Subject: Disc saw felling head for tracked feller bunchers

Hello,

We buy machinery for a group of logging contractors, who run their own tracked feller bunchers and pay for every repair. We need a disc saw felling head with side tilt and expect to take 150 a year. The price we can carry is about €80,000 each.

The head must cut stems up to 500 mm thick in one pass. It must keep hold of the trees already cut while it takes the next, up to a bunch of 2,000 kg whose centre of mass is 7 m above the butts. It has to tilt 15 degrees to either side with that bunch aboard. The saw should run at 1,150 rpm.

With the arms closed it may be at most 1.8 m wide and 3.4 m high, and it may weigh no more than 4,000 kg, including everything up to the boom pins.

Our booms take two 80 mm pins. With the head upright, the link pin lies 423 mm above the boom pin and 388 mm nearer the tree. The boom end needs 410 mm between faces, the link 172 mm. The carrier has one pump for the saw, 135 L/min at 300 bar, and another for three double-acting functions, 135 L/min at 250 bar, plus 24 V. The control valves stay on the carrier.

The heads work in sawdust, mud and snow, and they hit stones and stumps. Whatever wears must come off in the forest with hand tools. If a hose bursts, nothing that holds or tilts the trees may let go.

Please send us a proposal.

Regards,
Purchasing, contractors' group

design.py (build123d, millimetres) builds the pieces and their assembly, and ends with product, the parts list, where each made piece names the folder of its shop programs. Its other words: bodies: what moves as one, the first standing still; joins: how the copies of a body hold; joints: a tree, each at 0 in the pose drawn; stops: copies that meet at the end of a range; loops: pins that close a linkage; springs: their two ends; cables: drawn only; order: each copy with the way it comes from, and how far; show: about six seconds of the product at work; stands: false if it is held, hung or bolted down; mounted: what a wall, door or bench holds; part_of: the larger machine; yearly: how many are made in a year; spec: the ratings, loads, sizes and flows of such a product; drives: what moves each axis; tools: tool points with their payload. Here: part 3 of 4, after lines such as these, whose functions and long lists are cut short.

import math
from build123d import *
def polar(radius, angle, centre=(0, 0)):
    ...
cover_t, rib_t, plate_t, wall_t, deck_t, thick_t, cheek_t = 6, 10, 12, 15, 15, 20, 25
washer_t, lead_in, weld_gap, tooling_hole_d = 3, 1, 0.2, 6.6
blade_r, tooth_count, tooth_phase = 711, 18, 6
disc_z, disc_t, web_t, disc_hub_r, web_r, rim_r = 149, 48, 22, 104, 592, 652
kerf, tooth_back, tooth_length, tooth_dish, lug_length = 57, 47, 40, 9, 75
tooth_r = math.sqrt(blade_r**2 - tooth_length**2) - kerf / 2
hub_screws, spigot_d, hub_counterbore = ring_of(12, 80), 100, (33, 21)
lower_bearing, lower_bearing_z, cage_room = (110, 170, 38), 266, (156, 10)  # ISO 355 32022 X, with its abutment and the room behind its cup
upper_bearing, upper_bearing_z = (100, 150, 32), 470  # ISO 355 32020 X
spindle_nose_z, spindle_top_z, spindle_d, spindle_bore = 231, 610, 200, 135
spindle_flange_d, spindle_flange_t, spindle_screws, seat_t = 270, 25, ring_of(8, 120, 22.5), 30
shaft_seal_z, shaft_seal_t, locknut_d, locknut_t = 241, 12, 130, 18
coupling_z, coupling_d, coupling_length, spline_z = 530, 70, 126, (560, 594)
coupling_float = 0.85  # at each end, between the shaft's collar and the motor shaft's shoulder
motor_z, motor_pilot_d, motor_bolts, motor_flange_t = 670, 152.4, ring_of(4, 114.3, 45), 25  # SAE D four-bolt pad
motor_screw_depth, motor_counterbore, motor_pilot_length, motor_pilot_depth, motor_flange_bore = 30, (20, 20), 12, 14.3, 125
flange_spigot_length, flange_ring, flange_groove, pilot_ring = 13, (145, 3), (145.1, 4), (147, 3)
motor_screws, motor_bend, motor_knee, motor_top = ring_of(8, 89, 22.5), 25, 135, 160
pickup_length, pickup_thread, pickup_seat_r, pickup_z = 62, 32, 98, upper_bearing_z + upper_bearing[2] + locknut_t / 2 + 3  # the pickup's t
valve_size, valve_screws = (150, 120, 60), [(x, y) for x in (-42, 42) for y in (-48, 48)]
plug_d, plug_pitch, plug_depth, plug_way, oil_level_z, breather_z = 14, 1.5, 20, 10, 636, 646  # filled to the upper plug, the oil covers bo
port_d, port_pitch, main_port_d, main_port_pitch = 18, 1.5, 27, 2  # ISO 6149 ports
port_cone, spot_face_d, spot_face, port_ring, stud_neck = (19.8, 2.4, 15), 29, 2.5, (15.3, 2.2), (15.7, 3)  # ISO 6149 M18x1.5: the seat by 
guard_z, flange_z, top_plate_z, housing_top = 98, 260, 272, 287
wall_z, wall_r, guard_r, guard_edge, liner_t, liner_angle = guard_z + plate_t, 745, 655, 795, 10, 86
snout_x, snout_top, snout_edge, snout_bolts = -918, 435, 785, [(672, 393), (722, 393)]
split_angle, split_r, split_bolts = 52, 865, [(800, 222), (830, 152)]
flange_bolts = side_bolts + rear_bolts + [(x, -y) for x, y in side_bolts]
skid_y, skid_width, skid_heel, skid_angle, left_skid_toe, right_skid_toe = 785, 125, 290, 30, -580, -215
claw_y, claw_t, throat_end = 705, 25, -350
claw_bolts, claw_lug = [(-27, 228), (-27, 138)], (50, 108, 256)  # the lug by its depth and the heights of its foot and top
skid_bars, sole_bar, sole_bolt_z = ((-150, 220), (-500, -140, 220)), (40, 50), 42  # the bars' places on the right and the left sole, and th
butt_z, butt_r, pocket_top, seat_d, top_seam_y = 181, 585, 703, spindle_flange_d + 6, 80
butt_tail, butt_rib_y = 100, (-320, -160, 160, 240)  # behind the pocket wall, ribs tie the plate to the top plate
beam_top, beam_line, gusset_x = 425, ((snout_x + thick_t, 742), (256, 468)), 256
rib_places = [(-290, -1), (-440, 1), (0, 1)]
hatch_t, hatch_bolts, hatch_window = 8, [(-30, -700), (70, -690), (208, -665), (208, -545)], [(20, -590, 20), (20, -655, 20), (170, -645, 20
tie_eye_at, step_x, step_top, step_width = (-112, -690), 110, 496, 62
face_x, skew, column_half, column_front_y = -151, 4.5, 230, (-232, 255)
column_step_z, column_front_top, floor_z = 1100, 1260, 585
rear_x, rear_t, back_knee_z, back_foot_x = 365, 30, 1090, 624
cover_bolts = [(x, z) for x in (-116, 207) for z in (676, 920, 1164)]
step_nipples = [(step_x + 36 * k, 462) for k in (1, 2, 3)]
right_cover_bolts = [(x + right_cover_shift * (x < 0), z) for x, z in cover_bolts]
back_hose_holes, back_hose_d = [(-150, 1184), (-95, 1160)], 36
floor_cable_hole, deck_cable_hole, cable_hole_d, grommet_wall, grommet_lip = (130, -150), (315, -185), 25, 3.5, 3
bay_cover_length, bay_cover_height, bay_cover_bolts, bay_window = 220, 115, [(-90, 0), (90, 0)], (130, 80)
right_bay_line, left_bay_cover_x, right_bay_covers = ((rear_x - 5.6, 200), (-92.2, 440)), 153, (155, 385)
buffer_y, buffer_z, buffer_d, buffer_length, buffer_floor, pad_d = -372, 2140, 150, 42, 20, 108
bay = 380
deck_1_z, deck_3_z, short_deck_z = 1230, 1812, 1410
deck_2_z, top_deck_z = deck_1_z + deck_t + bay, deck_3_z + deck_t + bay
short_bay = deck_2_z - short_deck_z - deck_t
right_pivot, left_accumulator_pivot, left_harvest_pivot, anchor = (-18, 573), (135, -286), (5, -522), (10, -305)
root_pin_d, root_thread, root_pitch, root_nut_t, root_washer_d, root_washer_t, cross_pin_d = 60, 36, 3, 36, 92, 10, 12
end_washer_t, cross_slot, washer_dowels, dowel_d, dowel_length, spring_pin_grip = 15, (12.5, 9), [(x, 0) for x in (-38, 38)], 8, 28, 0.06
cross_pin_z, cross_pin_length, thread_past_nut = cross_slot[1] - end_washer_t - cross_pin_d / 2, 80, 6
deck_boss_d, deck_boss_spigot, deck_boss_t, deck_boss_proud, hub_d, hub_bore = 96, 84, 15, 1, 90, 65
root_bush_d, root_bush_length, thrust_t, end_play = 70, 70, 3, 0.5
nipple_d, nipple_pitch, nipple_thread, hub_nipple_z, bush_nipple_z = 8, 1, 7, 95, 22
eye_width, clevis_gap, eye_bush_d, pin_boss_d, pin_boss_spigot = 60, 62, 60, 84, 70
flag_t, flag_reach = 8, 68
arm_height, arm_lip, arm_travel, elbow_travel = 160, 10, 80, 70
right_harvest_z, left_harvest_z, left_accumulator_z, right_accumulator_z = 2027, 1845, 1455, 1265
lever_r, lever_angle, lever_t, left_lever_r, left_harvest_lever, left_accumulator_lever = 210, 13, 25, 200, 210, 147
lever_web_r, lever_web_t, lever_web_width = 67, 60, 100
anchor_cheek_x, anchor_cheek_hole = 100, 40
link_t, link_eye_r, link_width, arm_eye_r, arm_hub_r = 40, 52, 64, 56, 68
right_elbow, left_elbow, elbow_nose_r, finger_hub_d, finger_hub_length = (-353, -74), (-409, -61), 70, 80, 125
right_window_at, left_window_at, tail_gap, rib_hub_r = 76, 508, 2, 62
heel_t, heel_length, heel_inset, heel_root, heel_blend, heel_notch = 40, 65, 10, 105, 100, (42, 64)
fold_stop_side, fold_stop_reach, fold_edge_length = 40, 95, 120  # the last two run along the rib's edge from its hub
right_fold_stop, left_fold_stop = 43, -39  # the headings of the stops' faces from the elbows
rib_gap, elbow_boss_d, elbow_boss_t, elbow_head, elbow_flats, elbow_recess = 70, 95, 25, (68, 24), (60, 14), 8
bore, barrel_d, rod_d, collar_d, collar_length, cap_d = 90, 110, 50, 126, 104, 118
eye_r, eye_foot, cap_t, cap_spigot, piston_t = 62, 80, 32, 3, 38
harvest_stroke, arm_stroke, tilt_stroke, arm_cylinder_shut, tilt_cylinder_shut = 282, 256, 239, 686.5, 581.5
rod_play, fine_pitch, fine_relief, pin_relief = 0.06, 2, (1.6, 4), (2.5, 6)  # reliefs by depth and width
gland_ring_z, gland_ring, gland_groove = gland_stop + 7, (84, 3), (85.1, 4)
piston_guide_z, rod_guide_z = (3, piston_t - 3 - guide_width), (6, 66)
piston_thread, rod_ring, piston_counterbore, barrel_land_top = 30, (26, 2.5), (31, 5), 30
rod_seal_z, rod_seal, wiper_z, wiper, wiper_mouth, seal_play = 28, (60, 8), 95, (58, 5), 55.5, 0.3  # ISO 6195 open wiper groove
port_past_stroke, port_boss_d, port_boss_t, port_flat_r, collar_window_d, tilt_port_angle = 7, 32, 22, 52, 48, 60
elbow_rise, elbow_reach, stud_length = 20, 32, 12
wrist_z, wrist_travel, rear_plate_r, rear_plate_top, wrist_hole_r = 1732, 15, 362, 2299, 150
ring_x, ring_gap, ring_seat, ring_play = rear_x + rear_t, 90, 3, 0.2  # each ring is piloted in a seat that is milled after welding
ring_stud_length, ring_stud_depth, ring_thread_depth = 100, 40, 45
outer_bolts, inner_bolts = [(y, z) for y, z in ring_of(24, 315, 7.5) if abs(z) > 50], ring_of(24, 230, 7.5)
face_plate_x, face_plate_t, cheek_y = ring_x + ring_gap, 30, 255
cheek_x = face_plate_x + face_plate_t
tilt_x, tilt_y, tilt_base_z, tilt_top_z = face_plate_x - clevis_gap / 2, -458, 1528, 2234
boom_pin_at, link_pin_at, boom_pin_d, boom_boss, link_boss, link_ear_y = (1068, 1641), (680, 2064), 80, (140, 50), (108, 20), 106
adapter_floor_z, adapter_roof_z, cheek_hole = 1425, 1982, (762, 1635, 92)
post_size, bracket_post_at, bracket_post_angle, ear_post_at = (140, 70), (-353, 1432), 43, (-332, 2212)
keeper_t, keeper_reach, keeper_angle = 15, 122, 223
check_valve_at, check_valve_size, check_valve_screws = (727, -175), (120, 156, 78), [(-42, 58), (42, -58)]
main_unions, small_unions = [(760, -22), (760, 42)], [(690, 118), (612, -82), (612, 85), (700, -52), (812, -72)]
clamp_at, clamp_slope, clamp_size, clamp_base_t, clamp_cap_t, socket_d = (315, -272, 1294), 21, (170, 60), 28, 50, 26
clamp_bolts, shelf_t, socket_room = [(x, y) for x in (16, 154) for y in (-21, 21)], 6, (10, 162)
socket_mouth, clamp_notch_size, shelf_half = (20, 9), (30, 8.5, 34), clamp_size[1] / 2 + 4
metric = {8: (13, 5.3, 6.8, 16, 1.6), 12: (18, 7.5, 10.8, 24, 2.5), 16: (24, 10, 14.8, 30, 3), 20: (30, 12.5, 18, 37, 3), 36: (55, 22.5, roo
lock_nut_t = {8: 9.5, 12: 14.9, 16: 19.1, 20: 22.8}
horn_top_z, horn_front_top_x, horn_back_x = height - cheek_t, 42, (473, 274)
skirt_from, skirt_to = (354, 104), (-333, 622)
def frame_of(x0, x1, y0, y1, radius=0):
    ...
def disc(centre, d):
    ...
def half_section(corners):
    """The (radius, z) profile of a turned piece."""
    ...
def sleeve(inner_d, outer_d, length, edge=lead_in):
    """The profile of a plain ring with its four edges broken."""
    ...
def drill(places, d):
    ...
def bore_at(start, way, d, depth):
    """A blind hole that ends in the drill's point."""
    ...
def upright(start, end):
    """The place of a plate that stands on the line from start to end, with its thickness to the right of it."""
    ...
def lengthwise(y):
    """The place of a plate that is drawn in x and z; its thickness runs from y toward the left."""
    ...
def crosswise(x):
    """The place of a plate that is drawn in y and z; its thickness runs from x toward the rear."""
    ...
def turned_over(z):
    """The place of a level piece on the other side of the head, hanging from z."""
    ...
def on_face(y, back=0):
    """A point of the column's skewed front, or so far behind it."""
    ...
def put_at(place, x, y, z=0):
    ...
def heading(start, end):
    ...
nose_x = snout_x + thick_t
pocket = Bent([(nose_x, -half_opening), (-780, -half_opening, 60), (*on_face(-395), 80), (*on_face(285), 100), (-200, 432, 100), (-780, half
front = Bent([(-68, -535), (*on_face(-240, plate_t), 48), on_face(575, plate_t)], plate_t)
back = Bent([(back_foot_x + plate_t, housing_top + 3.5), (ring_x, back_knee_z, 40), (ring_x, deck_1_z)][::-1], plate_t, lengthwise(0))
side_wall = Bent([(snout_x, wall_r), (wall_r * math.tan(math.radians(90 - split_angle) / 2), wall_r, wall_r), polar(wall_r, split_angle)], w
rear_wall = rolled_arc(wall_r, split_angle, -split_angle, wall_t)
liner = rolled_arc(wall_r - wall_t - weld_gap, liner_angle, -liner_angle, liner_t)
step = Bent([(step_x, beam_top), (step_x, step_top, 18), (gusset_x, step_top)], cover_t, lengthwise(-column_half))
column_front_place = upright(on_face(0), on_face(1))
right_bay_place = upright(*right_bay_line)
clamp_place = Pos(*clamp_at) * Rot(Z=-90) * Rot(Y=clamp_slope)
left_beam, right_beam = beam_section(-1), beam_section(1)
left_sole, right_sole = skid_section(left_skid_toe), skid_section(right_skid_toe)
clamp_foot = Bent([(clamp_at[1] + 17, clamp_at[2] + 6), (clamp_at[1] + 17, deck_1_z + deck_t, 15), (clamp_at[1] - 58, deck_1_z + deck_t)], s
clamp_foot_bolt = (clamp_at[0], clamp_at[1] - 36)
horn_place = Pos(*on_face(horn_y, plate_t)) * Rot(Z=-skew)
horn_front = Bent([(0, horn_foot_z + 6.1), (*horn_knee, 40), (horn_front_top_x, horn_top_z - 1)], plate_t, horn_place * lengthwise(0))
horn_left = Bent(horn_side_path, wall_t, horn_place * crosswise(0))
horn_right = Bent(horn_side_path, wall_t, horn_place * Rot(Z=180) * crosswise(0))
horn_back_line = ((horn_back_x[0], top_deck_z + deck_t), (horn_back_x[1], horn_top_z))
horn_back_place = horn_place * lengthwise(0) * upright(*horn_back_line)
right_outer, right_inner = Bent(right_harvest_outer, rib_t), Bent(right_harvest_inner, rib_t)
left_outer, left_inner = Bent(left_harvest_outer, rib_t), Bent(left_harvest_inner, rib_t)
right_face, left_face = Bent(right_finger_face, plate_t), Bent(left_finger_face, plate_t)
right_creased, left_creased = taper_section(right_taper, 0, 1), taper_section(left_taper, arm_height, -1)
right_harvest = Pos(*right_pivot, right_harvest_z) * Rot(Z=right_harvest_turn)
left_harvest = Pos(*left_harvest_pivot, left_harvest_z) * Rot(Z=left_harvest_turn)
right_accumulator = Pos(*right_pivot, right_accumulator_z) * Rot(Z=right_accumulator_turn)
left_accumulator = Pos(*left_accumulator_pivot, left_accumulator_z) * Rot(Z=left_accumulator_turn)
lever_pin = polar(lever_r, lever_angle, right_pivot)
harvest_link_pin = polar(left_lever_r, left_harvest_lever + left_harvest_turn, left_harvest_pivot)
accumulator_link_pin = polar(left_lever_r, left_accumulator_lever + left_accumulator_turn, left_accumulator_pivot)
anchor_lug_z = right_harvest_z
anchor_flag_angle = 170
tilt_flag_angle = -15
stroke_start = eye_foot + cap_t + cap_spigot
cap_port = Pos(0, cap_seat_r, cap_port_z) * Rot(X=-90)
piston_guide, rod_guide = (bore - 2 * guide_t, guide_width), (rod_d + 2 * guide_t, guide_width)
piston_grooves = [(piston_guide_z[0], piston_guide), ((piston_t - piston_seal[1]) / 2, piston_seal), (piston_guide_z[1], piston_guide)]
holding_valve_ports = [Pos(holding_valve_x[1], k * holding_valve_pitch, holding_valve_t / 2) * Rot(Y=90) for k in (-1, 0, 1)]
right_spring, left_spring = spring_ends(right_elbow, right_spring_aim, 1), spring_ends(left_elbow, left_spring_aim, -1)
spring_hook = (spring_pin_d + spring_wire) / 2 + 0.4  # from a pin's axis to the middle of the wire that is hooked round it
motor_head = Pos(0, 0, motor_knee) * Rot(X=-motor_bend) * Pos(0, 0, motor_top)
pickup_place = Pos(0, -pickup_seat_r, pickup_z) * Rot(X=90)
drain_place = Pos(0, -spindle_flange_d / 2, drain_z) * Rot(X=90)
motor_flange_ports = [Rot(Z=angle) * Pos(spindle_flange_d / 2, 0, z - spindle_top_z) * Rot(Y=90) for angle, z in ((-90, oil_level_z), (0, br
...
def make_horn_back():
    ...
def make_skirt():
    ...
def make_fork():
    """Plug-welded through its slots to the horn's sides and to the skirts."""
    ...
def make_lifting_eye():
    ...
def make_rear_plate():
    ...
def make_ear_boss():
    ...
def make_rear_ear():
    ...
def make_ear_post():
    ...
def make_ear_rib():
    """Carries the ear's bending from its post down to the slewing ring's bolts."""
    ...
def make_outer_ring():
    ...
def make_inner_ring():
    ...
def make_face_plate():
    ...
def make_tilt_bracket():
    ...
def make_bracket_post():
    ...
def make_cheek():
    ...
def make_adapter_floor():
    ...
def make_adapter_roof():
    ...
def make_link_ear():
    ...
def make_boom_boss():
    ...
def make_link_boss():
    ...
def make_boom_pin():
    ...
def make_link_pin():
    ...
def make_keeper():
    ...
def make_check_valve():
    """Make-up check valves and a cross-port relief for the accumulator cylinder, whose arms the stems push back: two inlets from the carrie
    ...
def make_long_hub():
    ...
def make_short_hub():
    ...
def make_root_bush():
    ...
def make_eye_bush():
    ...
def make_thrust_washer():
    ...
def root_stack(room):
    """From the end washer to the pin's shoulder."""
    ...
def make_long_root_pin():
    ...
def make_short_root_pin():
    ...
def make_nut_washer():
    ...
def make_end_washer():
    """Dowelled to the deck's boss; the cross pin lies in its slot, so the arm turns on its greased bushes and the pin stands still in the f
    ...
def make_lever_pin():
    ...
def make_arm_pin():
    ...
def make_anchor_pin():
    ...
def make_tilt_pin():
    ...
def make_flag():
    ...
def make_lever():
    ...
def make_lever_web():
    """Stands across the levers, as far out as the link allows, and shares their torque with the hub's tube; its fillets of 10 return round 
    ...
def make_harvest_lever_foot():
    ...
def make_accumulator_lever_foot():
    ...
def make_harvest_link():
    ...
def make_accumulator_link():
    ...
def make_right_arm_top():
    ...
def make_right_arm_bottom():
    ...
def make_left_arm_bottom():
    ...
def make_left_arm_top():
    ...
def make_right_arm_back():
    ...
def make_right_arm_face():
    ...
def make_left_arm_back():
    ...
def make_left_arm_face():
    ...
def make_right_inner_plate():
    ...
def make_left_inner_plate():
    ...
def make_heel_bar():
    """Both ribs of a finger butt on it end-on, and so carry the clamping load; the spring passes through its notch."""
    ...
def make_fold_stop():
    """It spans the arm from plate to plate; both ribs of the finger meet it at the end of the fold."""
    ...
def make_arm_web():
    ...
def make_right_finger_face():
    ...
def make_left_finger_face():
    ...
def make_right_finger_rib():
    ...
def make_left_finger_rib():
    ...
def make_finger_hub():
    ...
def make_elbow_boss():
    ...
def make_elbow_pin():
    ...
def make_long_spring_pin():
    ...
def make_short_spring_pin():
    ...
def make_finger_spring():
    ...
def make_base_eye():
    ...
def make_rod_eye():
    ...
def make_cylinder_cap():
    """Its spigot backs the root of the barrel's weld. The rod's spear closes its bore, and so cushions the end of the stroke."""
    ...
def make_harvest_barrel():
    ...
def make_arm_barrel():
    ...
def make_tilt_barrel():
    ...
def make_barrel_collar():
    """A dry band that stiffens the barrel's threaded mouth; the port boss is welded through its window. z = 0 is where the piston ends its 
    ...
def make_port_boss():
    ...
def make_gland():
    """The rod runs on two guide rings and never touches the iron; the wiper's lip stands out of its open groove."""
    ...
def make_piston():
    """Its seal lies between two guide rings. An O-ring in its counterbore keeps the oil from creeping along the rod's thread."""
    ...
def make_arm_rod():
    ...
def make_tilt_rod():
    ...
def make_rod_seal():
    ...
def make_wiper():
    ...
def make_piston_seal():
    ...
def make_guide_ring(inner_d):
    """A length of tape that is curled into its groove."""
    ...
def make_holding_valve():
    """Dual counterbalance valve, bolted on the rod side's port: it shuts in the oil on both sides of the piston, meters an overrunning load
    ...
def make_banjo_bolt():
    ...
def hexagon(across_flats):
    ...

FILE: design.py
def hex_head(across_flats, t):
    corner, edge = across_flats / math.sqrt(3) + 0.01, across_flats * 0.062
    turned = Solid.revolve(half_section([(0, 0), (across_flats / 2 - 0.01, 0), (corner, edge), (corner, t - edge), (across_flats / 2 - 0.01, t), (0, t)]), 360, Axis.Z)
    return Solid.extrude(hexagon(across_flats), (0, 0, t)) & turned


def shank(d, length):
    revolve(half_section([(0, 0), (0, -length), (d / 2 - 0.6, -length), (d / 2, 0.6 - length), (d / 2, 0)]), Axis.Z)


def make_bolt(d, length):
    with BuildPart() as piece:
        add(hex_head(*metric[d][:2]))
        shank(d, length)
    return piece.part


def make_cap_screw(d, length):
    with BuildPart() as piece:
        revolve(half_section([(0, 0), (0.75 * d, 0), (0.75 * d, 0.9 * d), (0.66 * d, d), (0, d)]), Axis.Z)
        shank(d, length)
        extrude(Plane.XY.offset(d) * hexagon({12: 10, 16: 14, 20: 17}[d]), -0.55 * d, mode=Mode.SUBTRACT)
    return piece.part


def make_stud(d, length):
    with BuildPart() as piece:
        shank(d, length)
    return piece.part


def make_nut(d):
    with BuildPart() as piece:
        add(hex_head(metric[d][0], metric[d][2]))
        drill([(0, 0)], d)
    return piece.part


def make_lock_nut(d):
    across_flats, _, t = metric[d][:3]
    with BuildPart() as piece:
        add(hex_head(across_flats, t))
        revolve(half_section([(0, t), (0.47 * across_flats, t), (0.4 * across_flats, lock_nut_t[d]), (0, lock_nut_t[d])]), Axis.Z)
        drill([(0, 0)], d)
    return piece.part


def make_grommet(hole_d, t):
    inner, groove, lip = hole_d / 2 - grommet_wall, hole_d / 2, hole_d / 2 + grommet_lip / 2
    with BuildPart() as piece:
        revolve(half_section([(inner, -grommet_lip), (groove, -grommet_lip), (lip, 0), (groove, 0), (groove, t), (lip, t), (groove, t + grommet_lip), (inner, t + grommet_lip)]), Axis.Z)
    return piece.part


def make_washer(d):
    with BuildPart() as piece:
        extrude(disc((0, 0), metric[d][3]), metric[d][4])
        drill([(0, 0)], d + 1)
    return piece.part


def make_spring_pin(d, length):
    """Slotted, and drawn at the size to which it springs open in its hole."""
    with BuildPart() as piece:
        revolve(sleeve(0.6 * d, d + spring_pin_grip, length, d / 16), Axis.Z, 350)
    return piece.part


def make_o_ring(inner_d, cord):
    with BuildPart() as piece:
        Torus((inner_d + cord) / 2, cord / 2)
    return piece.part


def make_grease_nipple():
    with BuildPart() as piece:
        add(hex_head(10, 4))
        revolve(half_section([(0, -nipple_thread), (nipple_d / 2, -nipple_thread), (nipple_d / 2, 0), (2.4, 0), (2.4, 8), (3.3, 10), (2.2, 12.5), (0, 12.5)]), Axis.Z)
    return piece.part


def make_angled_nipple():
    """Its head points along -y."""
    with BuildPart() as piece:
        Box(9, 9, 12.5, align=(Align.CENTER, Align.CENTER, Align.MIN))
        extrude(disc((0, 0), nipple_d), -nipple_thread)
        add(Pos(0, 0, 8.5) * Rot(X=90) * Solid.revolve(half_section([(0, 0), (2.4, 0), (2.4, 9.5), (3.3, 11.5), (2.2, 14), (0, 14)]), 360, Axis.Z))
    return piece.part


def port_stud(length):
    """An ISO 6149 stud end, with the neck on which its O-ring sits."""
    (neck, neck_length), r = stud_neck, port_d / 2
    revolve(half_section([(0, 0), (0, -length), (r - 0.6, -length), (r, 0.6 - length), (r, -neck_length - 1), (neck / 2, -neck_length), (neck / 2, 0)]), Axis.Z)


def make_oil_plug():
    with BuildPart() as piece:
        shank(plug_d, stud_length)
        extrude(hexagon(6), -6, mode=Mode.SUBTRACT)
    return piece.part


def make_breather():
    with BuildPart() as piece:
        shank(plug_d, stud_length)
        add(hex_head(17, 7))
        revolve(half_section([(0, 7), (8, 7), (8, 18, 3), (0, 18)]), Axis.Z)
    return piece.part


def make_speed_pickup():
    with BuildPart() as piece:
        port_stud(pickup_thread)
        add(hex_head(24, 6))
        extrude(disc((0, 0), 15), pickup_length - pickup_thread)
    return piece.part


def make_sensor_socket():
    with BuildPart() as piece:
        (start, end), r = socket_room, socket_d / 2
        revolve(half_section([(0, start), (r - 2.5, start), (r, start + 2.5), (r, end - 2.5), (r - 2.5, end), (9, end), (9, end - 16), (0, end - 16)]), Axis.Z)
    return piece.part


def adaptor_length(d):
    return 2 * d


def adaptor(d, under):
    """Straight stud fitting with a face seal; a bulkhead union has a second nose under its thread."""
    with BuildPart() as piece:
        add(hex_head(round(1.2 * d), d / 2))
        extrude(disc((0, 0), d), adaptor_length(d))
        shank(d, deck_t if under else stud_length)
        if under:
            extrude(disc((0, 0), d - 4), -deck_t - d)
        drill([(0, 0)], 0.6 * d)
    return piece.part


def make_small_adaptor():
    return adaptor(port_d, False)


def make_main_adaptor():
    return adaptor(main_port_d, False)


def make_small_union():
    return adaptor(port_d, True)


def make_main_union():
    return adaptor(main_port_d, True)


def make_elbow_fitting():
    with BuildPart() as piece:
        port_stud(stud_length)
        add(hex_head(24, 7))
        extrude(frame_of(-10.5, 10.5, -10.5, 10.5, 6), elbow_rise + 10)
        extrude(Plane((0, 0, elbow_rise), z_dir=(1, 0, 0)) * disc((0, 0), port_d), elbow_reach)
        bore_at((0, 0, -stud_length), (0, 0, 1), 11, stud_length + elbow_rise + 5)
        bore_at((elbow_reach, 0, elbow_rise), (-1, 0, 0), 9, elbow_reach)
    return piece.part


# ---------------------------------------------------------------- places

over = Rot(X=180)
saw = Pos(0, 0, disc_z) * Rot(Z=tooth_phase)
tooth_seats = [saw * Rot(Z=360 * k / tooth_count) * Pos(tooth_r, 0, disc_t / 2) * Rot(X=90) for k in range(tooth_count)]
lower_bearing_place, upper_bearing_place = Pos(0, 0, lower_bearing_z), Pos(0, 0, upper_bearing_z + upper_bearing[2]) * over
motor = Pos(0, 0, motor_z)
valve = motor * motor_head


def radial_plate(angle, before):
    """A split plate, on one side or the other of a joint of the lower housing."""
    return upright((0, 0), polar(1, angle)) * Pos(0, 0, -plate_t * before)


def facing_left(x):
    """Like crosswise(), for the left side: the thickness runs from x toward the front."""
    return upright((x, 0), (x, -1))


def rib_place(x, side):
    (x0, y0), (x1, y1) = beam_line
    foot = (x, side * (y0 + (y1 - y0) * (x - x0) / (x1 - x0)))
    return upright(foot, polar(1, side * (90 + heading(*beam_line)), foot))


def rear_gusset_place(side):
    foot = (570, side * column_half)
    return upright(foot, polar(1, side * 50, foot)) * Pos(0, 0, -plate_t * (side > 0))


def skirt_place(side):
    return horn_place * upright(*[(x, side * y) for x, y in (skirt_from, skirt_to)]) * Pos(0, 0, -plate_t * (side < 0))


split_seats = [radial_plate(split_angle, True) * Pos(r, z) * over for r, z in split_bolts] + [radial_plate(-split_angle, False) * Pos(r, z, plate_t) for r, z in split_bolts]
flange_seats = [Pos(x, y, flange_z) * over for x, y in flange_bolts]
snout_seats = [facing_left(snout_x) * Pos(side * y, z, plate_t) for side in (-1, 1) for y, z in snout_bolts]
claw_seats = [Pos(snout_x - plate_t, 0) * lengthwise(side * (claw_y + claw_t / 2)) * Pos(x, z) * Rot(X=180 * (side > 0)) for side in (1, -1) for x, z in claw_bolts]
skid_flanks = [(skid_y - skid_width, x) for x in skid_bars[0]] + [(-skid_y, x) for x in skid_bars[1]]
sole_bar_places = [lengthwise(y + skid_width - wall_t - weld_gap / 2) * Pos(x, plate_t) for y, x in skid_flanks]
sole_bolt_seats = [seat for y, x in skid_flanks for seat in (lengthwise(y) * Pos(x, sole_bolt_z), lengthwise(y + skid_width) * Pos(x, sole_bolt_z) * over)]
left_cover_place, right_cover_place = lengthwise(-column_half), lengthwise(column_half + cover_t)
cover_seats = [left_cover_place * Pos(x, z, cover_t) for x, z in cover_bolts] + [right_cover_place * Pos(x, z) * over for x, z in right_cover_bolts]
bay_cover_places = [lengthwise(-column_half) * Pos(left_bay_cover_x, bay_z)] + [right_bay_place * Pos(x, bay_z, plate_t) for x in right_bay_covers]
buffer_place = front.place * Pos(front.run_to(-117, buffer_y), buffer_z) * over
ring_place = crosswise(ring_x - ring_seat) * Pos(*wrist)
ring_nut_seats = [crosswise(rear_x) * Pos(y, wrist_z + z) * over for y, z in outer_bolts]
lifting_eye_place = horn_back_place * Pos(math.dist(*horn_back_line) - 120, 0, wall_t) * Rot(X=90) * Pos(0, 0, -thick_t / 2)
check_valve_place = Pos(*check_valve_at, adapter_floor_z)
union_places = [Pos(x, y, adapter_floor_z + deck_t) for x, y in main_unions + small_unions]
small_adaptor_places = [motor * drain_port] + [check_valve_place * port for port in check_valve_ports]
main_adaptor_places = [valve * port for port in valve_ports]
level_place, breather_place = [Pos(0, 0, spindle_top_z) * place for place in motor_flange_ports]

socket_place = clamp_place * Pos(0, 0, clamp_base_t + 1) * Rot(Y=90)
clamp_seats = [clamp_place * Pos(x, y, clamp_base_t + 2 + clamp_cap_t - clamp_notch_size[2]) for x, y in clamp_bolts]

# Arm roots, in the order: right harvesting, left harvesting, right accumulator, left accumulator
roots = [(right_pivot, deck_3_z, bay, 0), (left_harvest_pivot, deck_3_z, bay, 135), (right_pivot, deck_1_z, bay, 0), (left_accumulator_pivot, short_deck_z, short_bay, 225)]
hub_places = [Pos(*pivot, z + deck_t + deck_boss_proud + thrust_t) * Rot(Z=turn) for pivot, z, room, turn in roots]
hub_lengths = [long_hub_length] * 3 + [short_hub_length]
hub_bodies = [hub_places[0] * Pos(0, 0, long_hub_length) * Rot(Y=180), *hub_places[1:]]  # the right harvesting arm sits high, so its hub stands on its head
hub_nipples = [place * Pos(0, hub_d / 2, hub_nipple_z) * Rot(X=-90) for place in hub_bodies]
bush_nipples = [place * Pos(-hub_d / 2, 0, long_hub_length - bush_nipple_z) * Rot(Y=-90) for place in hub_bodies[:3]]
root_pin_places = [(Pos(*pivot, z + room + 2 * deck_t + deck_boss_t) * over if k > 1 else Pos(*pivot, z - deck_boss_t)) * Rot(Z=45) for k, (pivot, z, room, _) in enumerate(roots)]
deck_boss_places = [place * end for k, (place, (_, _, room, _)) in enumerate(zip(root_pin_places, roots))
                    for end in (Pos(0, 0, deck_boss_t) * over, Pos(0, 0, deck_boss_t + 2 * deck_t + room))[::-1 if k > 1 else 1]]
dowel_places = [place * Pos(x, y, -end_washer_t) for place in root_pin_places for x, y in washer_dowels]
root_nut_seats = [place * Pos(0, 0, root_stack(room)) for place, (_, _, room, _) in zip(root_pin_places, roots)]

harvest_cylinder_z, accumulator_cylinder_z = right_harvest_z + arm_height / 2, right_accumulator_z + arm_height / 2
lever_places = [Pos(*right_pivot, z + dz) * Rot(Z=lever_angle) for z in (harvest_link_z, accumulator_link_z) for dz in (-lever_stack / 2, clevis_gap / 2)]
lever_web_places = [Pos(*right_pivot, z - clevis_gap / 2) * Rot(Z=lever_angle) * crosswise(lever_web_r) for z in (harvest_link_z, accumulator_link_z)]
lever_foot_places = [Pos(*right_pivot, z) * Rot(Z=lever_angle) for z in (right_harvest_z - harvest_foot_height, right_accumulator_z + arm_height)]
clevises = [(lever_pin, right_harvest_z), (harvest_link_pin, left_harvest_z), (lever_pin, right_accumulator_z), (accumulator_link_pin, left_accumulator_z)]
pin_boss_places = [place for pin, z in clevises for place in (Pos(*pin, z + deck_t), Pos(*pin, z + arm_height - deck_t) * over)]
pin_boss_places += [Pos(*anchor, anchor_lug_z + deck_t), Pos(*anchor, short_deck_z) * over]
link_places = [Pos(*pin, z) * Rot(Z=heading(pin, lever_pin)) for pin, z in ((harvest_link_pin, harvest_link_z), (accumulator_link_pin, accumulator_link_z))]
link_eyes = [place * end * Pos(0, 0, -eye_width / 2) for place, pin in zip(link_places, (harvest_link_pin, accumulator_link_pin)) for end in (Pos(), Pos(math.dist(pin, lever_pin), 0) * Rot(Z=180))]
link_nipples = [place * Pos(-link_eye_r, 0, eye_width / 2) * Rot(Y=-90) for place in link_eyes]

# Where each flagged pin's flag lies: four arm pins, two lever pins, the tilt cylinder's base, two anchor pins and the tilt cylinder's top
flag_seats = [
    Pos(*lever_pin, right_harvest_z + arm_height) * Rot(Z=lever_angle + 180),
    Pos(*harvest_link_pin, left_harvest_z + arm_height) * Rot(Z=heading(harvest_link_pin, left_harvest_pivot)),
    Pos(*lever_pin, right_accumulator_z) * Rot(Z=lever_angle + 180) * over,
    Pos(*accumulator_link_pin, left_accumulator_z) * Rot(Z=heading(accumulator_link_pin, left_accumulator_pivot)) * over,
    Pos(*lever_pin, harvest_link_z - lever_stack / 2) * Rot(Z=lever_angle + 180) * over,
    Pos(*lever_pin, accumulator_link_z + lever_stack / 2) * Rot(Z=lever_angle + 180),
    crosswise(cheek_x) * Pos(*tilt_base) * Rot(Z=tilt_flag_angle),
    Pos(*anchor, top_deck_z + deck_t) * Rot(Z=anchor_flag_angle),
    Pos(*anchor, deck_1_z) * Rot(Z=anchor_flag_angle) * over,
    crosswise(face_plate_x + thick_t) * Pos(*tilt_top) * Rot(Z=tilt_flag_angle),
]
pin_places = [seat * Pos(0, 0, pin_proud) * over for seat in flag_seats]
keeper_seats = [lengthwise(-cheek_y - cheek_t) * Pos(*boom_pin_at) * Rot(Z=keeper_angle), upright((0, link_ear_y + thick_t), (-1, link_ear_y + thick_t)) * Pos(-link_pin_at[0], link_pin_at[1])]

# Accumulator arms, right and left
inner_arms, elbows, finger_springs = (right_accumulator, left_accumulator), (right_elbow, left_elbow), (right_spring, left_spring)
elbow_places = [right_accumulator * Pos(*right_elbow, arm_height) * over, left_accumulator * Pos(*left_elbow)]
finger_hub_places = [arm * Pos(*elbow, (arm_height - finger_hub_length) / 2) * Rot(Z=heading(elbow, window))
                     for arm, elbow, window in zip(inner_arms, elbows, (right_face.at(right_window_at), left_face.at(left_window_at)))]
finger_nipples = [place * Pos(finger_hub_d / 2, 0, finger_hub_length / 2) * Rot(Y=90) for place in finger_hub_places]
rib_z = ((arm_height - rib_gap) / 2 - plate_t, (arm_height + rib_gap) / 2)
elbow_bush_z = (deck_t + 0.3, arm_height - deck_t - 0.3 - eye_width)
heel_places = [arm * Pos(*tail) * Rot(Z=way) * Pos(-heel_inset - heel_length, 0) * lengthwise(y)
               for arm, tail, way, y in zip(inner_arms, (right_tail, left_tail), (right_heel_way, left_heel_way), (0, heel_t))]
fold_stop_places = [arm * Pos(*elbow, deck_t) * Rot(Z=angle) * Pos(rib_hub_r, -side * fold_stop_reach)
                    for arm, elbow, angle, side in zip(inner_arms, elbows, (right_fold_stop, left_fold_stop), (1, -1))]
spring_places = [arm * Pos(*near, arm_height / 2) * Rot(Z=heading(near, far)) * Rot(Y=90) * Rot(Z=90) * Pos(0, 0, -spring_hook) for arm, (near, far) in zip(inner_arms, finger_springs)]


class Ram:
    """Where the pieces of one hydraulic cylinder lie between its two pins."""

    def __init__(self, base, tip, pin_axis, stroke, shut, port_turn, head_turn=0, base_side=-1):
        self.base, self.tip, self.pin_axis, self.stroke = Vector(*base), Vector(*tip), Vector(*pin_axis), stroke
        self.way = (self.tip - self.base).normalized()
        self.out = (self.tip - self.base).length - shut
        across = self.way.cross(self.pin_axis)
        self.eyes = [plane.location * Pos(0, 0, -eye_width / 2) for plane in (Plane(self.base, base_side * across, base_side * self.pin_axis), Plane(self.tip, -across, self.pin_axis))]
        axis = Plane(self.base, across, self.way).location * Rot(Z=port_turn)
        self.cap, self.barrel = axis * Pos(0, 0, eye_foot), axis * Pos(0, 0, eye_foot + cap_t) * Rot(Z=head_turn)
        self.head = axis * Pos(0, 0, stroke_start + stroke + piston_t) * Rot(Z=head_turn)
        self.piston = axis * Pos(0, 0, stroke_start + self.out)
        self.port_boss = self.head * Pos(0, port_flat_r, port_past_stroke) * Rot(X=-90)
        self.elbow, self.valve = self.cap * cap_port * Rot(Z=-90), self.port_boss * Pos(0, 0, port_boss_t) * Rot(Z=90)
        self.valve_ports = [self.valve * port for port in holding_valve_ports]


harvest_ram = Ram((*anchor, harvest_cylinder_z), (*lever_pin, harvest_cylinder_z), (0, 0, 1), harvest_stroke, arm_cylinder_shut, -90)
accumulator_ram = Ram((*anchor, accumulator_cylinder_z), (*lever_pin, accumulator_cylinder_z), (0, 0, 1), arm_stroke, arm_cylinder_shut, -90)
tilt_ram = Ram((tilt_x, *tilt_base), (tilt_x, *tilt_top), (1, 0, 0), tilt_stroke, tilt_cylinder_shut, -90, -tilt_port_angle, 1)
rams = (harvest_ram, accumulator_ram, tilt_ram)
eye_places = [place for ram in rams for place in ram.eyes]
eye_nipples = [place * Pos(-eye_r, 0, eye_width / 2) * Rot(Y=-90) for place in eye_places]  # the last stands beside the ear's post, so it is angled upward
o_ring_ports = [*[port for ram in rams for port in (ram.elbow, ram.valve)], pickup_place]

if __name__ == "__main__":
    bolt = {size: make_bolt(*size) for size in ((8, 65), (12, 20), (12, 35), (12, 40), (16, 25), (16, 30), (16, 35), (16, 55), (20, 35), (20, 50), (20, 55), (20, 60), (20, 100))}
    cap_screw = {size: make_cap_screw(*size) for size in ((12, 60), (12, 80), (16, 50), (20, 55))}
    nut, washer = {d: make_lock_nut(d) for d in (8, 12, 16, 20)}, {d: make_washer(d) for d in (16, 20)}

    def each(piece, places):
        return [place * piece for place in places]

    assembly = Compound(children=[
        saw * make_saw_disc(),  # Saw disc-1
        *each(make_tooth(), tooth_seats),  # Tooth
        *each(bolt[20, 100], [seat * Pos(0, 0, -lug_length) * over for seat in tooth_seats]),  # Tooth bolt
        *each(cap_screw[20, 55], [saw * Pos(x, y, hub_counterbore[1]) * over for x, y in hub_screws]),  # Hub screw
        Rot(Z=tooth_phase) * make_saw_shaft(),  # Saw shaft-1
        Pos(0, 0, coupling_z + coupling_float) * Rot(Z=tooth_phase) * make_coupling(),  # Coupling-1
        make_spindle_housing(),  # Spindle housing-1
        lower_bearing_place * make_lower_cone(),  # Lower bearing cone-1
        lower_bearing_place * make_lower_cup(),  # Lower bearing cup-1
        upper_bearing_place * make_upper_cone(),  # Upper bearing cone-1
        upper_bearing_place * make_upper_cup(),  # Upper bearing cup-1
        Pos(0, 0, shaft_seal_z) * make_shaft_seal(),  # Shaft seal-1
        Pos(0, 0, upper_bearing_z + upper_bearing[2]) * make_locknut(),  # Locknut-1
        *each(make_oil_plug(), [place * Pos(0, 0, -1) for place in (drain_place, level_place)]),  # Oil plug
        breather_place * make_breather(),  # Breather-1
        pickup_place * make_speed_pickup(),  # Speed pickup-1
        *each(cap_screw[16, 50], [Pos(x, y, top_plate_z - spindle_flange_t) * over for x, y in spindle_screws]),  # Spindle screw
        Pos(0, 0, spindle_top_z) * make_motor_flange(),  # Motor flange-1
        Pos(0, 0, spindle_top_z - flange_spigot_length / 2) * make_o_ring(*flange_ring),  # Flange O-ring-1
        Pos(0, 0, motor_z - (motor_pilot_length + motor_pilot_depth) / 2) * make_o_ring(*pilot_ring),  # Pilot O-ring-1
        *each(cap_screw[12, 60], [Pos(x, y, motor_z - motor_counterbore[1]) for x, y in motor_screws]),  # Motor flange screw
        motor * make_saw_motor(),  # Saw motor-1
        motor * Rot(Z=tooth_phase) * make_motor_shaft(),  # Motor shaft-1
        *each(bolt[20, 50], [motor * Pos(x, y, motor_flange_t) for x, y in motor_bolts]),  # Motor bolt
        valve * make_saw_valve(),  # Saw valve-1
        *each(cap_screw[12, 80], [valve * Pos(x, y, valve_size[2]) for x, y in valve_screws]),  # Valve screw
        *each(make_main_adaptor(), main_adaptor_places),  # Main adaptor
        *each(make_small_adaptor(), small_adaptor_places),  # Small adaptor

        *each(make_side_guard(), [Pos(0, 0, guard_z), turned_over(wall_z)]),  # Side guard
        *each(make_side_wall(), [side_wall.place, turned_over(wall_z + top_plate_z) * side_wall.place]),  # Side wall
        *each(make_side_flange(), [Pos(0, 0, flange_z), turned_over(top_plate_z)]),  # Side flange
        *each(make_throat_plate(), [lengthwise(guard_r + 5 + wall_t), lengthwise(-guard_r - 5)]),  # Throat plate
        *each(make_snout(), [crosswise(snout_x - plate_t), facing_left(snout_x)]),  # Snout
        *each(make_claw(), [Pos(snout_x - plate_t, 0) * lengthwise(side * claw_y + claw_t / 2) for side in (1, -1)]),  # Claw
        *each(make_claw_lug(), [Pos(snout_x - plate_t, 0) * lengthwise(side * (claw_y - claw_t) + claw_t / 2) for side in (1, -1)]),  # Claw lug
        *each(bolt[20, 50], claw_seats),  # Claw bolt
        lengthwise(skid_y) * right_sole.place * make_right_sole(),  # Right sole-1
        lengthwise(skid_width - skid_y) * left_sole.place * make_left_sole(),  # Left sole-1
        *each(make_right_skid_side(), [lengthwise(skid_y), lengthwise(skid_y - skid_width + wall_t)]),  # Right skid side
        *each(make_left_skid_side(), [lengthwise(wall_t - skid_y), lengthwise(skid_width - skid_y)]),  # Left skid side
        *each(make_sole_bar(), sole_bar_places),  # Sole bar
        *each(bolt[16, 35], sole_bolt_seats),  # Sole bolt
        Pos(0, 0, guard_z) * make_rear_guard(),  # Rear guard-1
        rear_wall.place * make_rear_wall(),  # Rear wall-1
        Pos(0, 0, flange_z) * make_rear_flange(),  # Rear flange-1
        *each(make_split_plate(), [radial_plate(split_angle, True), radial_plate(-split_angle, False), radial_plate(split_angle, False), radial_plate(-split_angle, True)]),  # Split plate
        liner.place * make_liner(),  # Liner-1
        Pos(0, 0, wall_z) * make_lower_liner_bar(),  # Lower liner bar-1
        Pos(0, 0, flange_z) * make_upper_liner_bar(),  # Upper liner bar-1
        *each(bolt[16, 55], flange_seats),  # Flange bolt
        *each(washer[16], [Pos(x, y, housing_top) for x, y in flange_bolts]),  # Flange washer
        *each(nut[16], [Pos(x, y, housing_top + washer_t) for x, y in flange_bolts]),  # Flange nut
        *each(washer[20], split_seats),  # Split washer
        *each(bolt[20, 55], [seat * Pos(0, 0, washer_t) for seat in split_seats]),  # Split bolt
        *each(nut[20], [seat * Pos(0, 0, -2 * plate_t) * over for seat in split_seats]),  # Split nut
        *each(bolt[16, 30], snout_seats),  # Snout bolt

        Pos(0, 0, top_plate_z) * make_left_top_plate(),  # Left top plate-1
        Pos(0, 0, top_plate_z) * make_right_top_plate(),  # Right top plate-1
        Pos(0, 0, top_plate_z) * make_spindle_seat(),  # Spindle seat-1
        pocket.place * make_pocket_wall(),  # Pocket wall-1
        Pos(0, 0, butt_z) * make_butt_plate(),  # Butt plate-1
        *each(make_butt_rib(), [Pos(*on_face(y, plate_t)) * Rot(Z=-skew) * lengthwise(plate_t / 2) for y in butt_rib_y]),  # Butt rib
        *each(make_nose_plate(), [crosswise(snout_x), facing_left(nose_x)]),  # Nose plate
        right_beam.place * make_right_beam(),  # Right beam-1
        left_beam.place * make_left_beam(),  # Left beam-1
        *each(make_main_gusset(), [crosswise(gusset_x), facing_left(gusset_x + deck_t)]),  # Main gusset
        *each(make_rear_gusset(), [rear_gusset_place(1), rear_gusset_place(-1)]),  # Rear gusset
        *each(make_beam_rib(), [rib_place(*place) for place in rib_places]),  # Beam rib
        step.place * make_step(),  # Step-1
        Pos(tie_eye_at[0], 0, housing_top) * lengthwise(tie_eye_at[1]) * make_tie_eye(),  # Tie eye-1
        Pos(0, 0, housing_top) * make_service_hatch(),  # Service hatch-1
        *each(bolt[12, 20], [Pos(x, y, housing_top + hatch_t) for x, y in hatch_bolts]),  # Hatch bolt
        column_front_place * make_column_front(),  # Column front-1
        lengthwise(thick_t - column_half) * make_left_side(),  # Left side-1
        lengthwise(column_half) * make_right_side(),  # Right side-1
        back.place * make_column_back(),  # Column back-1
        Pos(0, 0, floor_z) * make_motor_floor(),  # Motor floor-1
        *each(make_grommet(back_hose_d, plate_t), [crosswise(ring_x - plate_t) * Pos(*hole) for hole in back_hose_holes]),  # Hose grommet
        Pos(*floor_cable_hole, floor_z) * make_grommet(cable_hole_d, thick_t),  # Floor grommet-1
        Pos(*deck_cable_hole, deck_1_z) * make_grommet(cable_hole_d, deck_t),  # Deck grommet-1
        *each(make_grease_nipple(), [left_cover_place * Pos(x, z) for x, z in step_nipples]),  # Step nipple
        left_cover_place * make_left_cover(),  # Left cover-1
        right_cover_place * make_right_cover(),  # Right cover-1
        *each(bolt[16, 25], cover_seats),  # Cover bolt
        front.place * make_front_plate(),  # Front plate-1
        Pos(0, 0, deck_1_z) * make_lowest_deck(),  # Lowest deck-1
        Pos(0, 0, short_deck_z) * make_short_deck(),  # Short deck-1
        Pos(0, 0, deck_2_z) * make_second_deck(),  # Second deck-1
        Pos(0, 0, deck_3_z) * make_third_deck(),  # Third deck-1
        Pos(0, 0, top_deck_z) * make_top_deck(),  # Top deck-1
        Pos(0, 0, anchor_lug_z) * make_anchor_lug(),  # Anchor lug-1
        lengthwise(anchor_web_y) * make_anchor_web(),  # Anchor web-1
        crosswise(anchor_cheek_x) * make_anchor_cheek(),  # Anchor cheek-1
        *each(make_deck_boss(), deck_boss_places),  # Deck boss
        *each(make_anchor_boss(), [Pos(*anchor, top_deck_z) * over, Pos(*anchor, deck_1_z + deck_t)]),  # Anchor boss
        lengthwise(plate_t - column_half) * make_left_bay_wall(),  # Left bay wall-1
        right_bay_place * make_right_bay_wall(),  # Right bay wall-1
        *each(make_bay_cover(), bay_cover_places),  # Bay cover
        *each(bolt[12, 20], [place * Pos(x, y, cover_t) for place in bay_cover_places for x, y in bay_cover_bolts]),  # Bay cover bolt
        *each(make_right_post(), [Pos(0, 0, z + deck_t) * lengthwise(column_half - 2) for z in (deck_1_z, deck_3_z)]),  # Right post
        lengthwise(plate_t - column_half + 4) * make_left_post(),  # Left post-1
        buffer_place * make_buffer_cup(),  # Buffer cup-1
        buffer_place * Pos(0, 0, buffer_floor) * make_buffer(),  # Buffer-1
        clamp_foot.place * make_clamp_foot(),  # Clamp foot-1
        clamp_place * Pos(0, 0, -shelf_t) * make_clamp_shelf(),  # Clamp shelf-1
        clamp_place * Pos(0, 0, clamp_base_t) * over * make_clamp_base(),  # Clamp base-1
        clamp_place * Pos(0, 0, clamp_base_t + 2) * make_clamp_cap(),  # Clamp cap-1
        socket_place * make_sensor_socket(),  # Sensor socket-1
        *each(bolt[8, 65], clamp_seats),  # Clamp bolt
        *each(nut[8], [clamp_place * Pos(x, y, -shelf_t * (k < 2)) * over for k, (x, y) in enumerate(clamp_bolts)]),  # Clamp nut
        Pos(*clamp_foot_bolt, deck_1_z) * over * bolt[12, 40],  # Foot bolt-1
        Pos(*clamp_foot_bolt, deck_1_z + deck_t + shelf_t) * nut[12],  # Foot nut-1
        horn_front.place * make_horn_front(),  # Horn front-1
        horn_left.place * make_horn_left_side(),  # Horn left side-1
        horn_right.place * make_horn_right_side(),  # Horn right side-1
        horn_back_place * make_horn_back(),  # Horn back-1
        *each(make_skirt(), [skirt_place(1), skirt_place(-1)]),  # Skirt
        horn_place * Pos(0, 0, horn_top_z) * make_fork(),  # Fork-1
        lifting_eye_place * make_lifting_eye(),  # Lifting eye-1
        crosswise(rear_x) * make_rear_plate(),  # Rear plate-1
        crosswise(ring_x) * Pos(*tilt_top) * make_ear_boss(),  # Ear boss-1
        crosswise(face_plate_x) * make_rear_ear(),  # Rear ear-1
        crosswise(ring_x) * Pos(*ear_post_at) * Rot(Z=90) * make_ear_post(),  # Ear post-1
        lengthwise(ear_post_at[0] + post_size[1] / 2) * make_ear_rib(),  # Ear rib-1

        ring_place * make_outer_ring(),  # Outer ring-1
        ring_place * make_inner_ring(),  # Inner ring-1
        *each(make_stud(20, ring_stud_length), [ring_place * Pos(x, y, ring_stud_depth - ring_stud_length) * over for x, y in outer_bolts]),  # Ring screw
        *each(washer[20], ring_nut_seats),  # Ring washer
        *each(nut[20], [seat * Pos(0, 0, washer_t) for seat in ring_nut_seats]),  # Ring nut
        *each(bolt[20, 60], [crosswise(cheek_x) * Pos(y, wrist_z + z) for y, z in inner_bolts]),  # Ring bolt
        crosswise(face_plate_x) * make_face_plate(),  # Face plate-1
        crosswise(face_plate_x - clevis_gap - thick_t) * make_tilt_bracket(),  # Tilt bracket-1
        crosswise(face_plate_x - clevis_gap) * Pos(*bracket_post_at) * Rot(Z=bracket_post_angle) * make_bracket_post(),  # Bracket post-1
        *each(make_cheek(), [lengthwise(cheek_y + cheek_t), lengthwise(-cheek_y)]),  # Cheek
        Pos(0, 0, adapter_floor_z) * make_adapter_floor(),  # Adapter floor-1
        Pos(0, 0, adapter_roof_z) * make_adapter_roof(),  # Adapter roof-1
        *each(make_link_ear(), [lengthwise(link_ear_y + thick_t), lengthwise(-link_ear_y)]),  # Link ear
        *each(make_boom_boss(), [lengthwise(cheek_y) * Pos(*boom_pin_at), lengthwise(-cheek_y) * Pos(*boom_pin_at) * over]),  # Boom boss
        *each(make_link_boss(), [lengthwise(link_ear_y) * Pos(*link_pin_at), lengthwise(-link_ear_y) * Pos(*link_pin_at) * over]),  # Link boss
        keeper_seats[0] * Pos(0, 0, keeper_t + 12) * over * make_boom_pin(),  # Boom pin-1
        keeper_seats[1] * Pos(0, 0, keeper_t + 6) * over * make_link_pin(),  # Link pin-1
        *each(make_keeper(), keeper_seats),  # Keeper
        *each(bolt[20, 35], [seat * Pos(keeper_reach, 0, keeper_t) for seat in keeper_seats]),  # Keeper bolt
        check_valve_place * make_check_valve(),  # Check valve-1
        *each(bolt[12, 35], [check_valve_place * Pos(x, y, deck_t) for x, y in check_valve_screws]),  # Check valve bolt
        *each(make_main_union(), union_places[:2]),  # Main union
        *each(make_small_union(), union_places[2:]),  # Small union

        *each(make_long_hub(), hub_bodies[:3]),  # Long hub
        hub_bodies[3] * make_short_hub(),  # Short hub-1
        *each(make_root_bush(), [place * Pos(0, 0, z) for place, length in zip(hub_bodies, hub_lengths) for z in (0, length - root_bush_length)]),  # Root bush
        *each(make_thrust_washer(), [place * Pos(0, 0, z) for place, length in zip(hub_places, hub_lengths) for z in (-thrust_t, length)]),  # Thrust washer
        *each(make_grease_nipple(), hub_nipples),  # Hub nipple
        *each(make_grease_nipple(), bush_nipples),  # Bush nipple
        *each(make_long_root_pin(), root_pin_places[:3]),  # Long root pin
        root_pin_places[3] * make_short_root_pin(),  # Short root pin-1
        *each(make_end_washer(), [place * over for place in root_pin_places]),  # End washer
        *each(make_spring_pin(dowel_d, dowel_length), dowel_places),  # Washer dowel
        *each(make_spring_pin(cross_pin_d, cross_pin_length), [place * Pos(0, cross_pin_length / 2, cross_pin_z) * Rot(X=90) for place in root_pin_places]),  # Cross pin
        *each(make_nut_washer(), root_nut_seats),  # Nut washer
        *each(make_nut(root_thread), [seat * Pos(0, 0, root_washer_t) for seat in root_nut_seats] + [place * Pos(0, 0, arm_height + elbow_boss_t) for place in elbow_places]),  # Pin nut
        *each(make_lever(), lever_places),  # Lever
        *each(make_lever_web(), lever_web_places),  # Lever web
        lever_foot_places[0] * make_harvest_lever_foot(),  # Harvest lever foot-1
        lever_foot_places[1] * make_accumulator_lever_foot(),  # Accumulator lever foot-1
        *each(make_pin_boss(), pin_boss_places),  # Pin boss
        right_harvest * Pos(0, 0, arm_height - deck_t) * make_right_arm_top(),  # Right arm top-1
        right_harvest * right_creased.place * make_right_arm_bottom(),  # Right arm bottom-1
        right_harvest * right_outer.place * make_right_arm_back(),  # Right arm back-1
        right_harvest * right_inner.place * make_right_arm_face(),  # Right arm face-1
        left_harvest * left_creased.place * make_left_arm_top(),  # Left arm top-1
        left_harvest * make_left_arm_bottom(),  # Left arm bottom-1
        left_harvest * left_outer.place * make_left_arm_back(),  # Left arm back-1
        left_harvest * left_inner.place * make_left_arm_face(),  # Left arm face-1
        *each(make_right_inner_plate(), [right_accumulator * Pos(0, 0, z) for z in (0, arm_height - deck_t)]),  # Right inner plate
        *each(make_left_inner_plate(), [left_accumulator * Pos(0, 0, z) for z in (0, arm_height - deck_t)]),  # Left inner plate

        *each(make_heel_bar(), heel_places),  # Heel bar
        *each(make_fold_stop(), fold_stop_places),  # Fold stop
        right_accumulator * upright(*right_web_line) * make_arm_web(),  # Arm web-1
        right_accumulator * right_face.place * make_right_finger_face(),  # Right finger face-1
        left_accumulator * left_face.place * make_left_finger_face(),  # Left finger face-1
        *each(make_right_finger_rib(), [right_accumulator * Pos(0, 0, z) for z in rib_z]),  # Right finger rib
        *each(make_left_finger_rib(), [left_accumulator * Pos(0, 0, z) for z in rib_z]),  # Left finger rib
        *each(make_finger_hub(), finger_hub_places),  # Finger hub
        *each(make_grease_nipple(), finger_nipples),  # Finger nipple
        *each(make_elbow_boss(), [place * Pos(0, 0, arm_height) for place in elbow_places]),  # Elbow boss
        *each(make_elbow_pin(), elbow_places),  # Elbow pin
        *each(make_short_spring_pin(), [arm * Pos(*ends[0], rib_z[0]) for arm, ends in zip(inner_arms, finger_springs)]),  # Short spring pin
        *each(make_long_spring_pin(), [arm * Pos(*ends[1]) for arm, ends in zip(inner_arms, finger_springs)]),  # Long spring pin
        *each(make_finger_spring(), spring_places),  # Finger spring
        link_places[0] * Pos(0, 0, -link_t / 2) * make_harvest_link(),  # Harvest link-1
        link_places[1] * Pos(0, 0, -link_t / 2) * make_accumulator_link(),  # Accumulator link-1
        *each(make_grease_nipple(), link_nipples),  # Link nipple
        *each(make_eye_bush(), eye_places + link_eyes + [arm * Pos(*elbow, z) for arm, elbow in zip(inner_arms, elbows) for z in elbow_bush_z]),  # Eye bush
        *each(make_arm_pin(), pin_places[:4]),  # Arm pin
        *each(make_lever_pin(), pin_places[4:7]),  # Lever pin
        *each(make_anchor_pin(), pin_places[7:9]),  # Anchor pin
        pin_places[9] * make_tilt_pin(),  # Tilt pin-1
        *each(make_flag(), flag_seats),  # Flag
        *each(bolt[16, 25], [seat * Pos(flag_reach, 0, flag_t) for seat in flag_seats]),  # Flag bolt

        *each(make_base_eye(), eye_places[::2]),  # Base eye
        *each(make_rod_eye(), eye_places[1::2]),  # Rod eye
        *each(make_grease_nipple(), eye_nipples[:-1]),  # Eye nipple
        eye_nipples[-1] * make_angled_nipple(),  # Angled nipple-1
        *each(make_cylinder_cap(), [ram.cap for ram in rams]),  # Cylinder cap
        harvest_ram.barrel * make_harvest_barrel(),  # Harvest barrel-1
        accumulator_ram.barrel * make_arm_barrel(),  # Arm barrel-1
        tilt_ram.barrel * make_tilt_barrel(),  # Tilt barrel-1
        *each(make_barrel_collar(), [ram.head for ram in rams]),  # Barrel collar
        *each(make_port_boss(), [ram.port_boss for ram in rams]),  # Port boss
        *each(make_elbow_fitting(), [ram.elbow for ram in rams]),  # Elbow fitting
        *each(make_holding_valve(), [ram.valve for ram in rams]),  # Holding valve
        *each(make_banjo_bolt(), [ram.valve for ram in rams]),  # Banjo bolt
        *each(make_small_adaptor(), [port for ram in rams for port in ram.valve_ports]),  # Valve adaptor
        *each(make_o_ring(*port_ring), [port * Pos(0, 0, -port_cone[1] / 2) for port in o_ring_ports]),  # Port O-ring
        *each(make_gland(), [ram.head for ram in rams]),  # Gland
        *each(make_o_ring(*gland_ring), [ram.head * Pos(0, 0, gland_ring_z) for ram in rams]),  # Gland O-ring
        *each(make_rod_seal(), [ram.head * Pos(0, 0, rod_seal_z + seal_play) for ram in rams]),  # Rod seal
        *each(make_wiper(), [ram.head * Pos(0, 0, wiper_z) for ram in rams]),  # Wiper
        *each(make_guide_ring(rod_d), [ram.head * Pos(0, 0, z) for ram in rams for z in rod_guide_z]),  # Rod guide ring
        *each(make_piston(), [ram.piston for ram in rams]),  # Piston
        *each(make_piston_seal(), [ram.piston * Pos(0, 0, piston_grooves[1][0]) for ram in rams]),  # Piston seal
        *each(make_guide_ring(piston_guide[0]), [ram.piston * Pos(0, 0, z) for ram in rams for z in piston_guide_z]),  # Piston guide ring
        *each(make_o_ring(*rod_ring), [ram.piston * Pos(0, 0, piston_t - fine_relief[1] / 2) for ram in rams]),  # Rod O-ring
        *each(make_arm_rod(), [ram.piston * Pos(0, 0, piston_t) for ram in rams[:2]]),  # Arm rod
        tilt_ram.piston * Pos(0, 0, piston_t) * make_tilt_rod(),  # Tilt rod-1
    ])


# ---------------------------------------------------------------- the product

yellow, structural, wear, alloy, bronze, iron = "#f8d600 paint", "structural steel S355", "wear steel 450 HB", "alloy steel 42CrMo4", "phosphor bronze", "cast iron"


def made(material, finish, *names):
    return {name: {"folder": name.lower().replace(" ", "_"), "material": material, "finish": finish} for name in names}


def thread(male, d, pitch, start, end):
    start, end = [[0, 0, p] if isinstance(p, (int, float)) else [round(v, 3) for v in p] for p in (start, end)]
    return {"male": male, "d": d, "pitch": pitch, "from": start, "to": end}


def tapped(place, d, pitch, depth):
    return thread(False, d, pitch, put_at(place, 0, 0), put_at(place, 0, 0, -depth))


def unit(name, grams, *threads, material="steel", finish="zinc steel"):
    return {"bought": name, "material": material, "finish": finish, "grams": grams, **({"threads": list(threads)} if threads else {})}


def stud(d, pitch, length):
    return thread(True, d, pitch, 0, -length)


pieces = {
    **made(structural, yellow, "Side guard", "Side wall", "Side flange", "Throat plate", "Snout", "Claw lug", "Right skid side", "Left skid side", "Sole bar", "Rear guard", "Rear wall", "Rear flange", "Split plate",
           "Lower liner bar", "Upper liner bar", "Left top plate", "Right top plate", "Spindle seat", "Butt rib", "Nose plate", "Right beam", "Left beam", "Main gusset", "Rear gusset", "Beam rib", "Step", "Tie eye", "Service hatch",
           "Left side", "Right side", "Column back", "Motor floor", "Left cover", "Right cover", "Front plate", "Lowest deck", "Short deck", "Second deck", "Third deck", "Top deck", "Anchor lug",
           "Anchor web", "Anchor cheek", "Deck boss", "Anchor boss", "Left bay wall", "Right bay wall", "Bay cover", "Right post", "Left post", "Buffer cup", "Clamp foot", "Clamp shelf", "Clamp base", "Clamp cap",
           "Horn front", "Horn left side", "Horn right side", "Horn back", "Skirt", "Fork", "Lifting eye", "Rear plate", "Ear boss", "Rear ear", "Ear post", "Ear rib", "Face plate", "Tilt bracket",
           "Bracket post", "Cheek", "Adapter floor", "Adapter roof", "Link ear", "Boom boss", "Link boss", "Long hub", "Short hub", "Lever", "Lever web", "Harvest lever foot", "Accumulator lever foot",
           "Pin boss", "Right arm top", "Right arm bottom",
           "Right arm back", "Right arm face", "Left arm top", "Left arm bottom", "Left arm back", "Left arm face", "Right inner plate", "Left inner plate", "Heel bar", "Fold stop", "Arm web",
           "Right finger face", "Left finger face", "Right finger rib", "Left finger rib", "Finger hub", "Elbow boss", "Short spring pin", "Long spring pin", "Harvest link", "Accumulator link",
           "Base eye", "Rod eye", "Cylinder cap", "Harvest barrel", "Arm barrel", "Tilt barrel", "Barrel collar", "Port boss", "Spindle housing", "Motor flange"),
    **made(wear, yellow, "Pocket wall", "Butt plate", "Column front", "Claw", "Right sole", "Left sole", "Liner"),
    **made(structural, "zinc steel", "Flag", "Keeper", "End washer", "Nut washer"),
    **made(alloy, "#8c8f92 paint", "Saw disc"),
    **made(alloy, "zinc steel", "Long root pin", "Short root pin", "Arm pin", "Lever pin", "Anchor pin", "Tilt pin", "Boom pin", "Link pin"),
    **made(alloy, yellow, "Elbow pin"),
    **made(alloy, "steel", "Tooth", "Saw shaft", "Coupling"),
    **made(alloy, "chrome", "Arm rod", "Tilt rod"),
    **made(iron, yellow, "Gland"),
    **made(iron, iron, "Piston"),
    **made(bronze, "bronze", "Root bush", "Eye bush", "Thrust washer"),
    **made("spring steel", "blackened steel", "Finger spring"),
    # Bolts and studs are of class 10.9, on hardened washers. Those in tapped holes, and the pistons, are set with thread-locker. O-rings are NBR of 90 Shore.
    **{name: {"bought": size} for name, size in {
        "Tooth bolt": "ISO4017 M20x100", "Hub screw": "ISO4762 M20x55", "Spindle screw": "ISO4762 M16x50", "Motor flange screw": "ISO4762 M12x60", "Motor bolt": "ISO4017 M20x50",
        "Valve screw": "ISO4762 M12x80", "Flange bolt": "ISO4017 M16x55", "Flange washer": "ISO7089 M16", "Split washer": "ISO7089 M20", "Split bolt": "ISO4017 M20x55",
        "Snout bolt": "ISO4017 M16x30", "Claw bolt": "ISO4017 M20x50", "Sole bolt": "ISO4017 M16x35", "Hatch bolt": "ISO4017 M12x20", "Cover bolt": "ISO4017 M16x25", "Bay cover bolt": "ISO4017 M12x20", "Clamp bolt": "ISO4017 M8x65",
        "Foot bolt": "ISO4017 M12x40", "Ring screw": "ROD M20x100", "Ring washer": "ISO7089 M20", "Ring bolt": "ISO4017 M20x60",
        "Keeper bolt": "ISO4017 M20x35", "Check valve bolt": "ISO4017 M12x35", "Flag bolt": "ISO4017 M16x25", "Gland O-ring": "ORING 84x3", "Port O-ring": "ORING 15.3x2.2",
        "Rod O-ring": "ORING 26x2.5", "Flange O-ring": "ORING 145x3", "Pilot O-ring": "ORING 147x3"}.items()},
    **{name: unit(f"nylon-insert nut M{d}, full height, class 10, ISO 7040", grams, thread(False, d, pitch, 0, lock_nut_t[d]))
       for name, d, pitch, grams in (("Clamp nut", 8, 1.25, 6), ("Foot nut", 12, 1.75, 19), ("Flange nut", 16, 2, 39), ("Split nut", 20, 2.5, 72), ("Ring nut", 20, 2.5, 72))},
    "Pin nut": unit("self-locking all-metal hexagon nut M36x3, ISO 10513", 430, thread(False, root_thread, root_pitch, 0, root_nut_t)),
    "Cross pin": unit("slotted spring pin 12x80, ISO 8752", 45, material="spring steel"),
    "Washer dowel": unit("slotted spring pin 8x28, ISO 8752", 7, material="spring steel"),
    "Lower bearing cone": unit("tapered roller bearing 32022 X, 110x170x38", 2000, finish="steel"),
    "Lower bearing cup": unit("tapered roller bearing 32022 X, 110x170x38", 1050, finish="steel"),
    "Upper bearing cone": unit("tapered roller bearing 32020 X, 100x150x32", 1250, finish="steel"),
    "Upper bearing cup": unit("tapered roller bearing 32020 X, 100x150x32", 650, finish="steel"),
    "Shaft seal": unit("double-lip shaft seal 130x170x12, FKM", 150, material="rubber FKM", finish="black rubber"),
    "Locknut": unit("self-locking bearing nut KMK 20, M100x2", 700, thread(False, upper_bearing[0], fine_pitch, 0, locknut_t), finish="steel"),
    "Oil plug": unit("taper-thread socket plug M14x1.5, DIN 906", 10, stud(plug_d, plug_pitch, stud_length)),
    "Breather": unit("breather with a 0.3 bar relief valve, M14x1.5 taper thread", 35, stud(plug_d, plug_pitch, stud_length)),
    "Speed pickup": unit("magnetic speed pickup M18x1.5, 24 V", 110, thread(True, port_d, port_pitch, -stud_neck[1], -pickup_thread)),
    "Sensor socket": unit("sealed 3-pole in-line socket for the speed pickup's cable", 140, material="PA6", finish="black plastic"),
    "Saw motor": unit("bent-axis piston motor 107 cc, 350 bar, SAE D", 40000, *[tapped(motor_head * Pos(x, y), 12, 1.75, 26) for x, y in valve_screws], tapped(drain_port, port_d, port_pitch, 16), finish="dark grey paint"),
    "Motor shaft": unit("bent-axis piston motor 107 cc, 350 bar, SAE D", 2200, finish="steel"),
    "Saw valve": unit("motor-mounted relief and anti-cavitation valve, 300 bar, 160 L/min", 7500, *[tapped(port, main_port_d, main_port_pitch, 16) for port in valve_ports]),
    "Check valve": unit("dual make-up check valve with cross-port relief, 350 bar, 135 L/min", 9000, *[tapped(Pos(x, y), 12, 1.75, 24) for x, y in check_valve_screws],
                        *[tapped(port, port_d, port_pitch, 18) for port in check_valve_ports], finish=yellow),
    "Main adaptor": unit("straight stud fitting M27x2, face seal", 190, stud(main_port_d, main_port_pitch, stud_length)),
    **{name: unit("straight stud fitting M18x1.5, face seal", 65, stud(port_d, port_pitch, stud_length)) for name in ("Small adaptor", "Valve adaptor")},
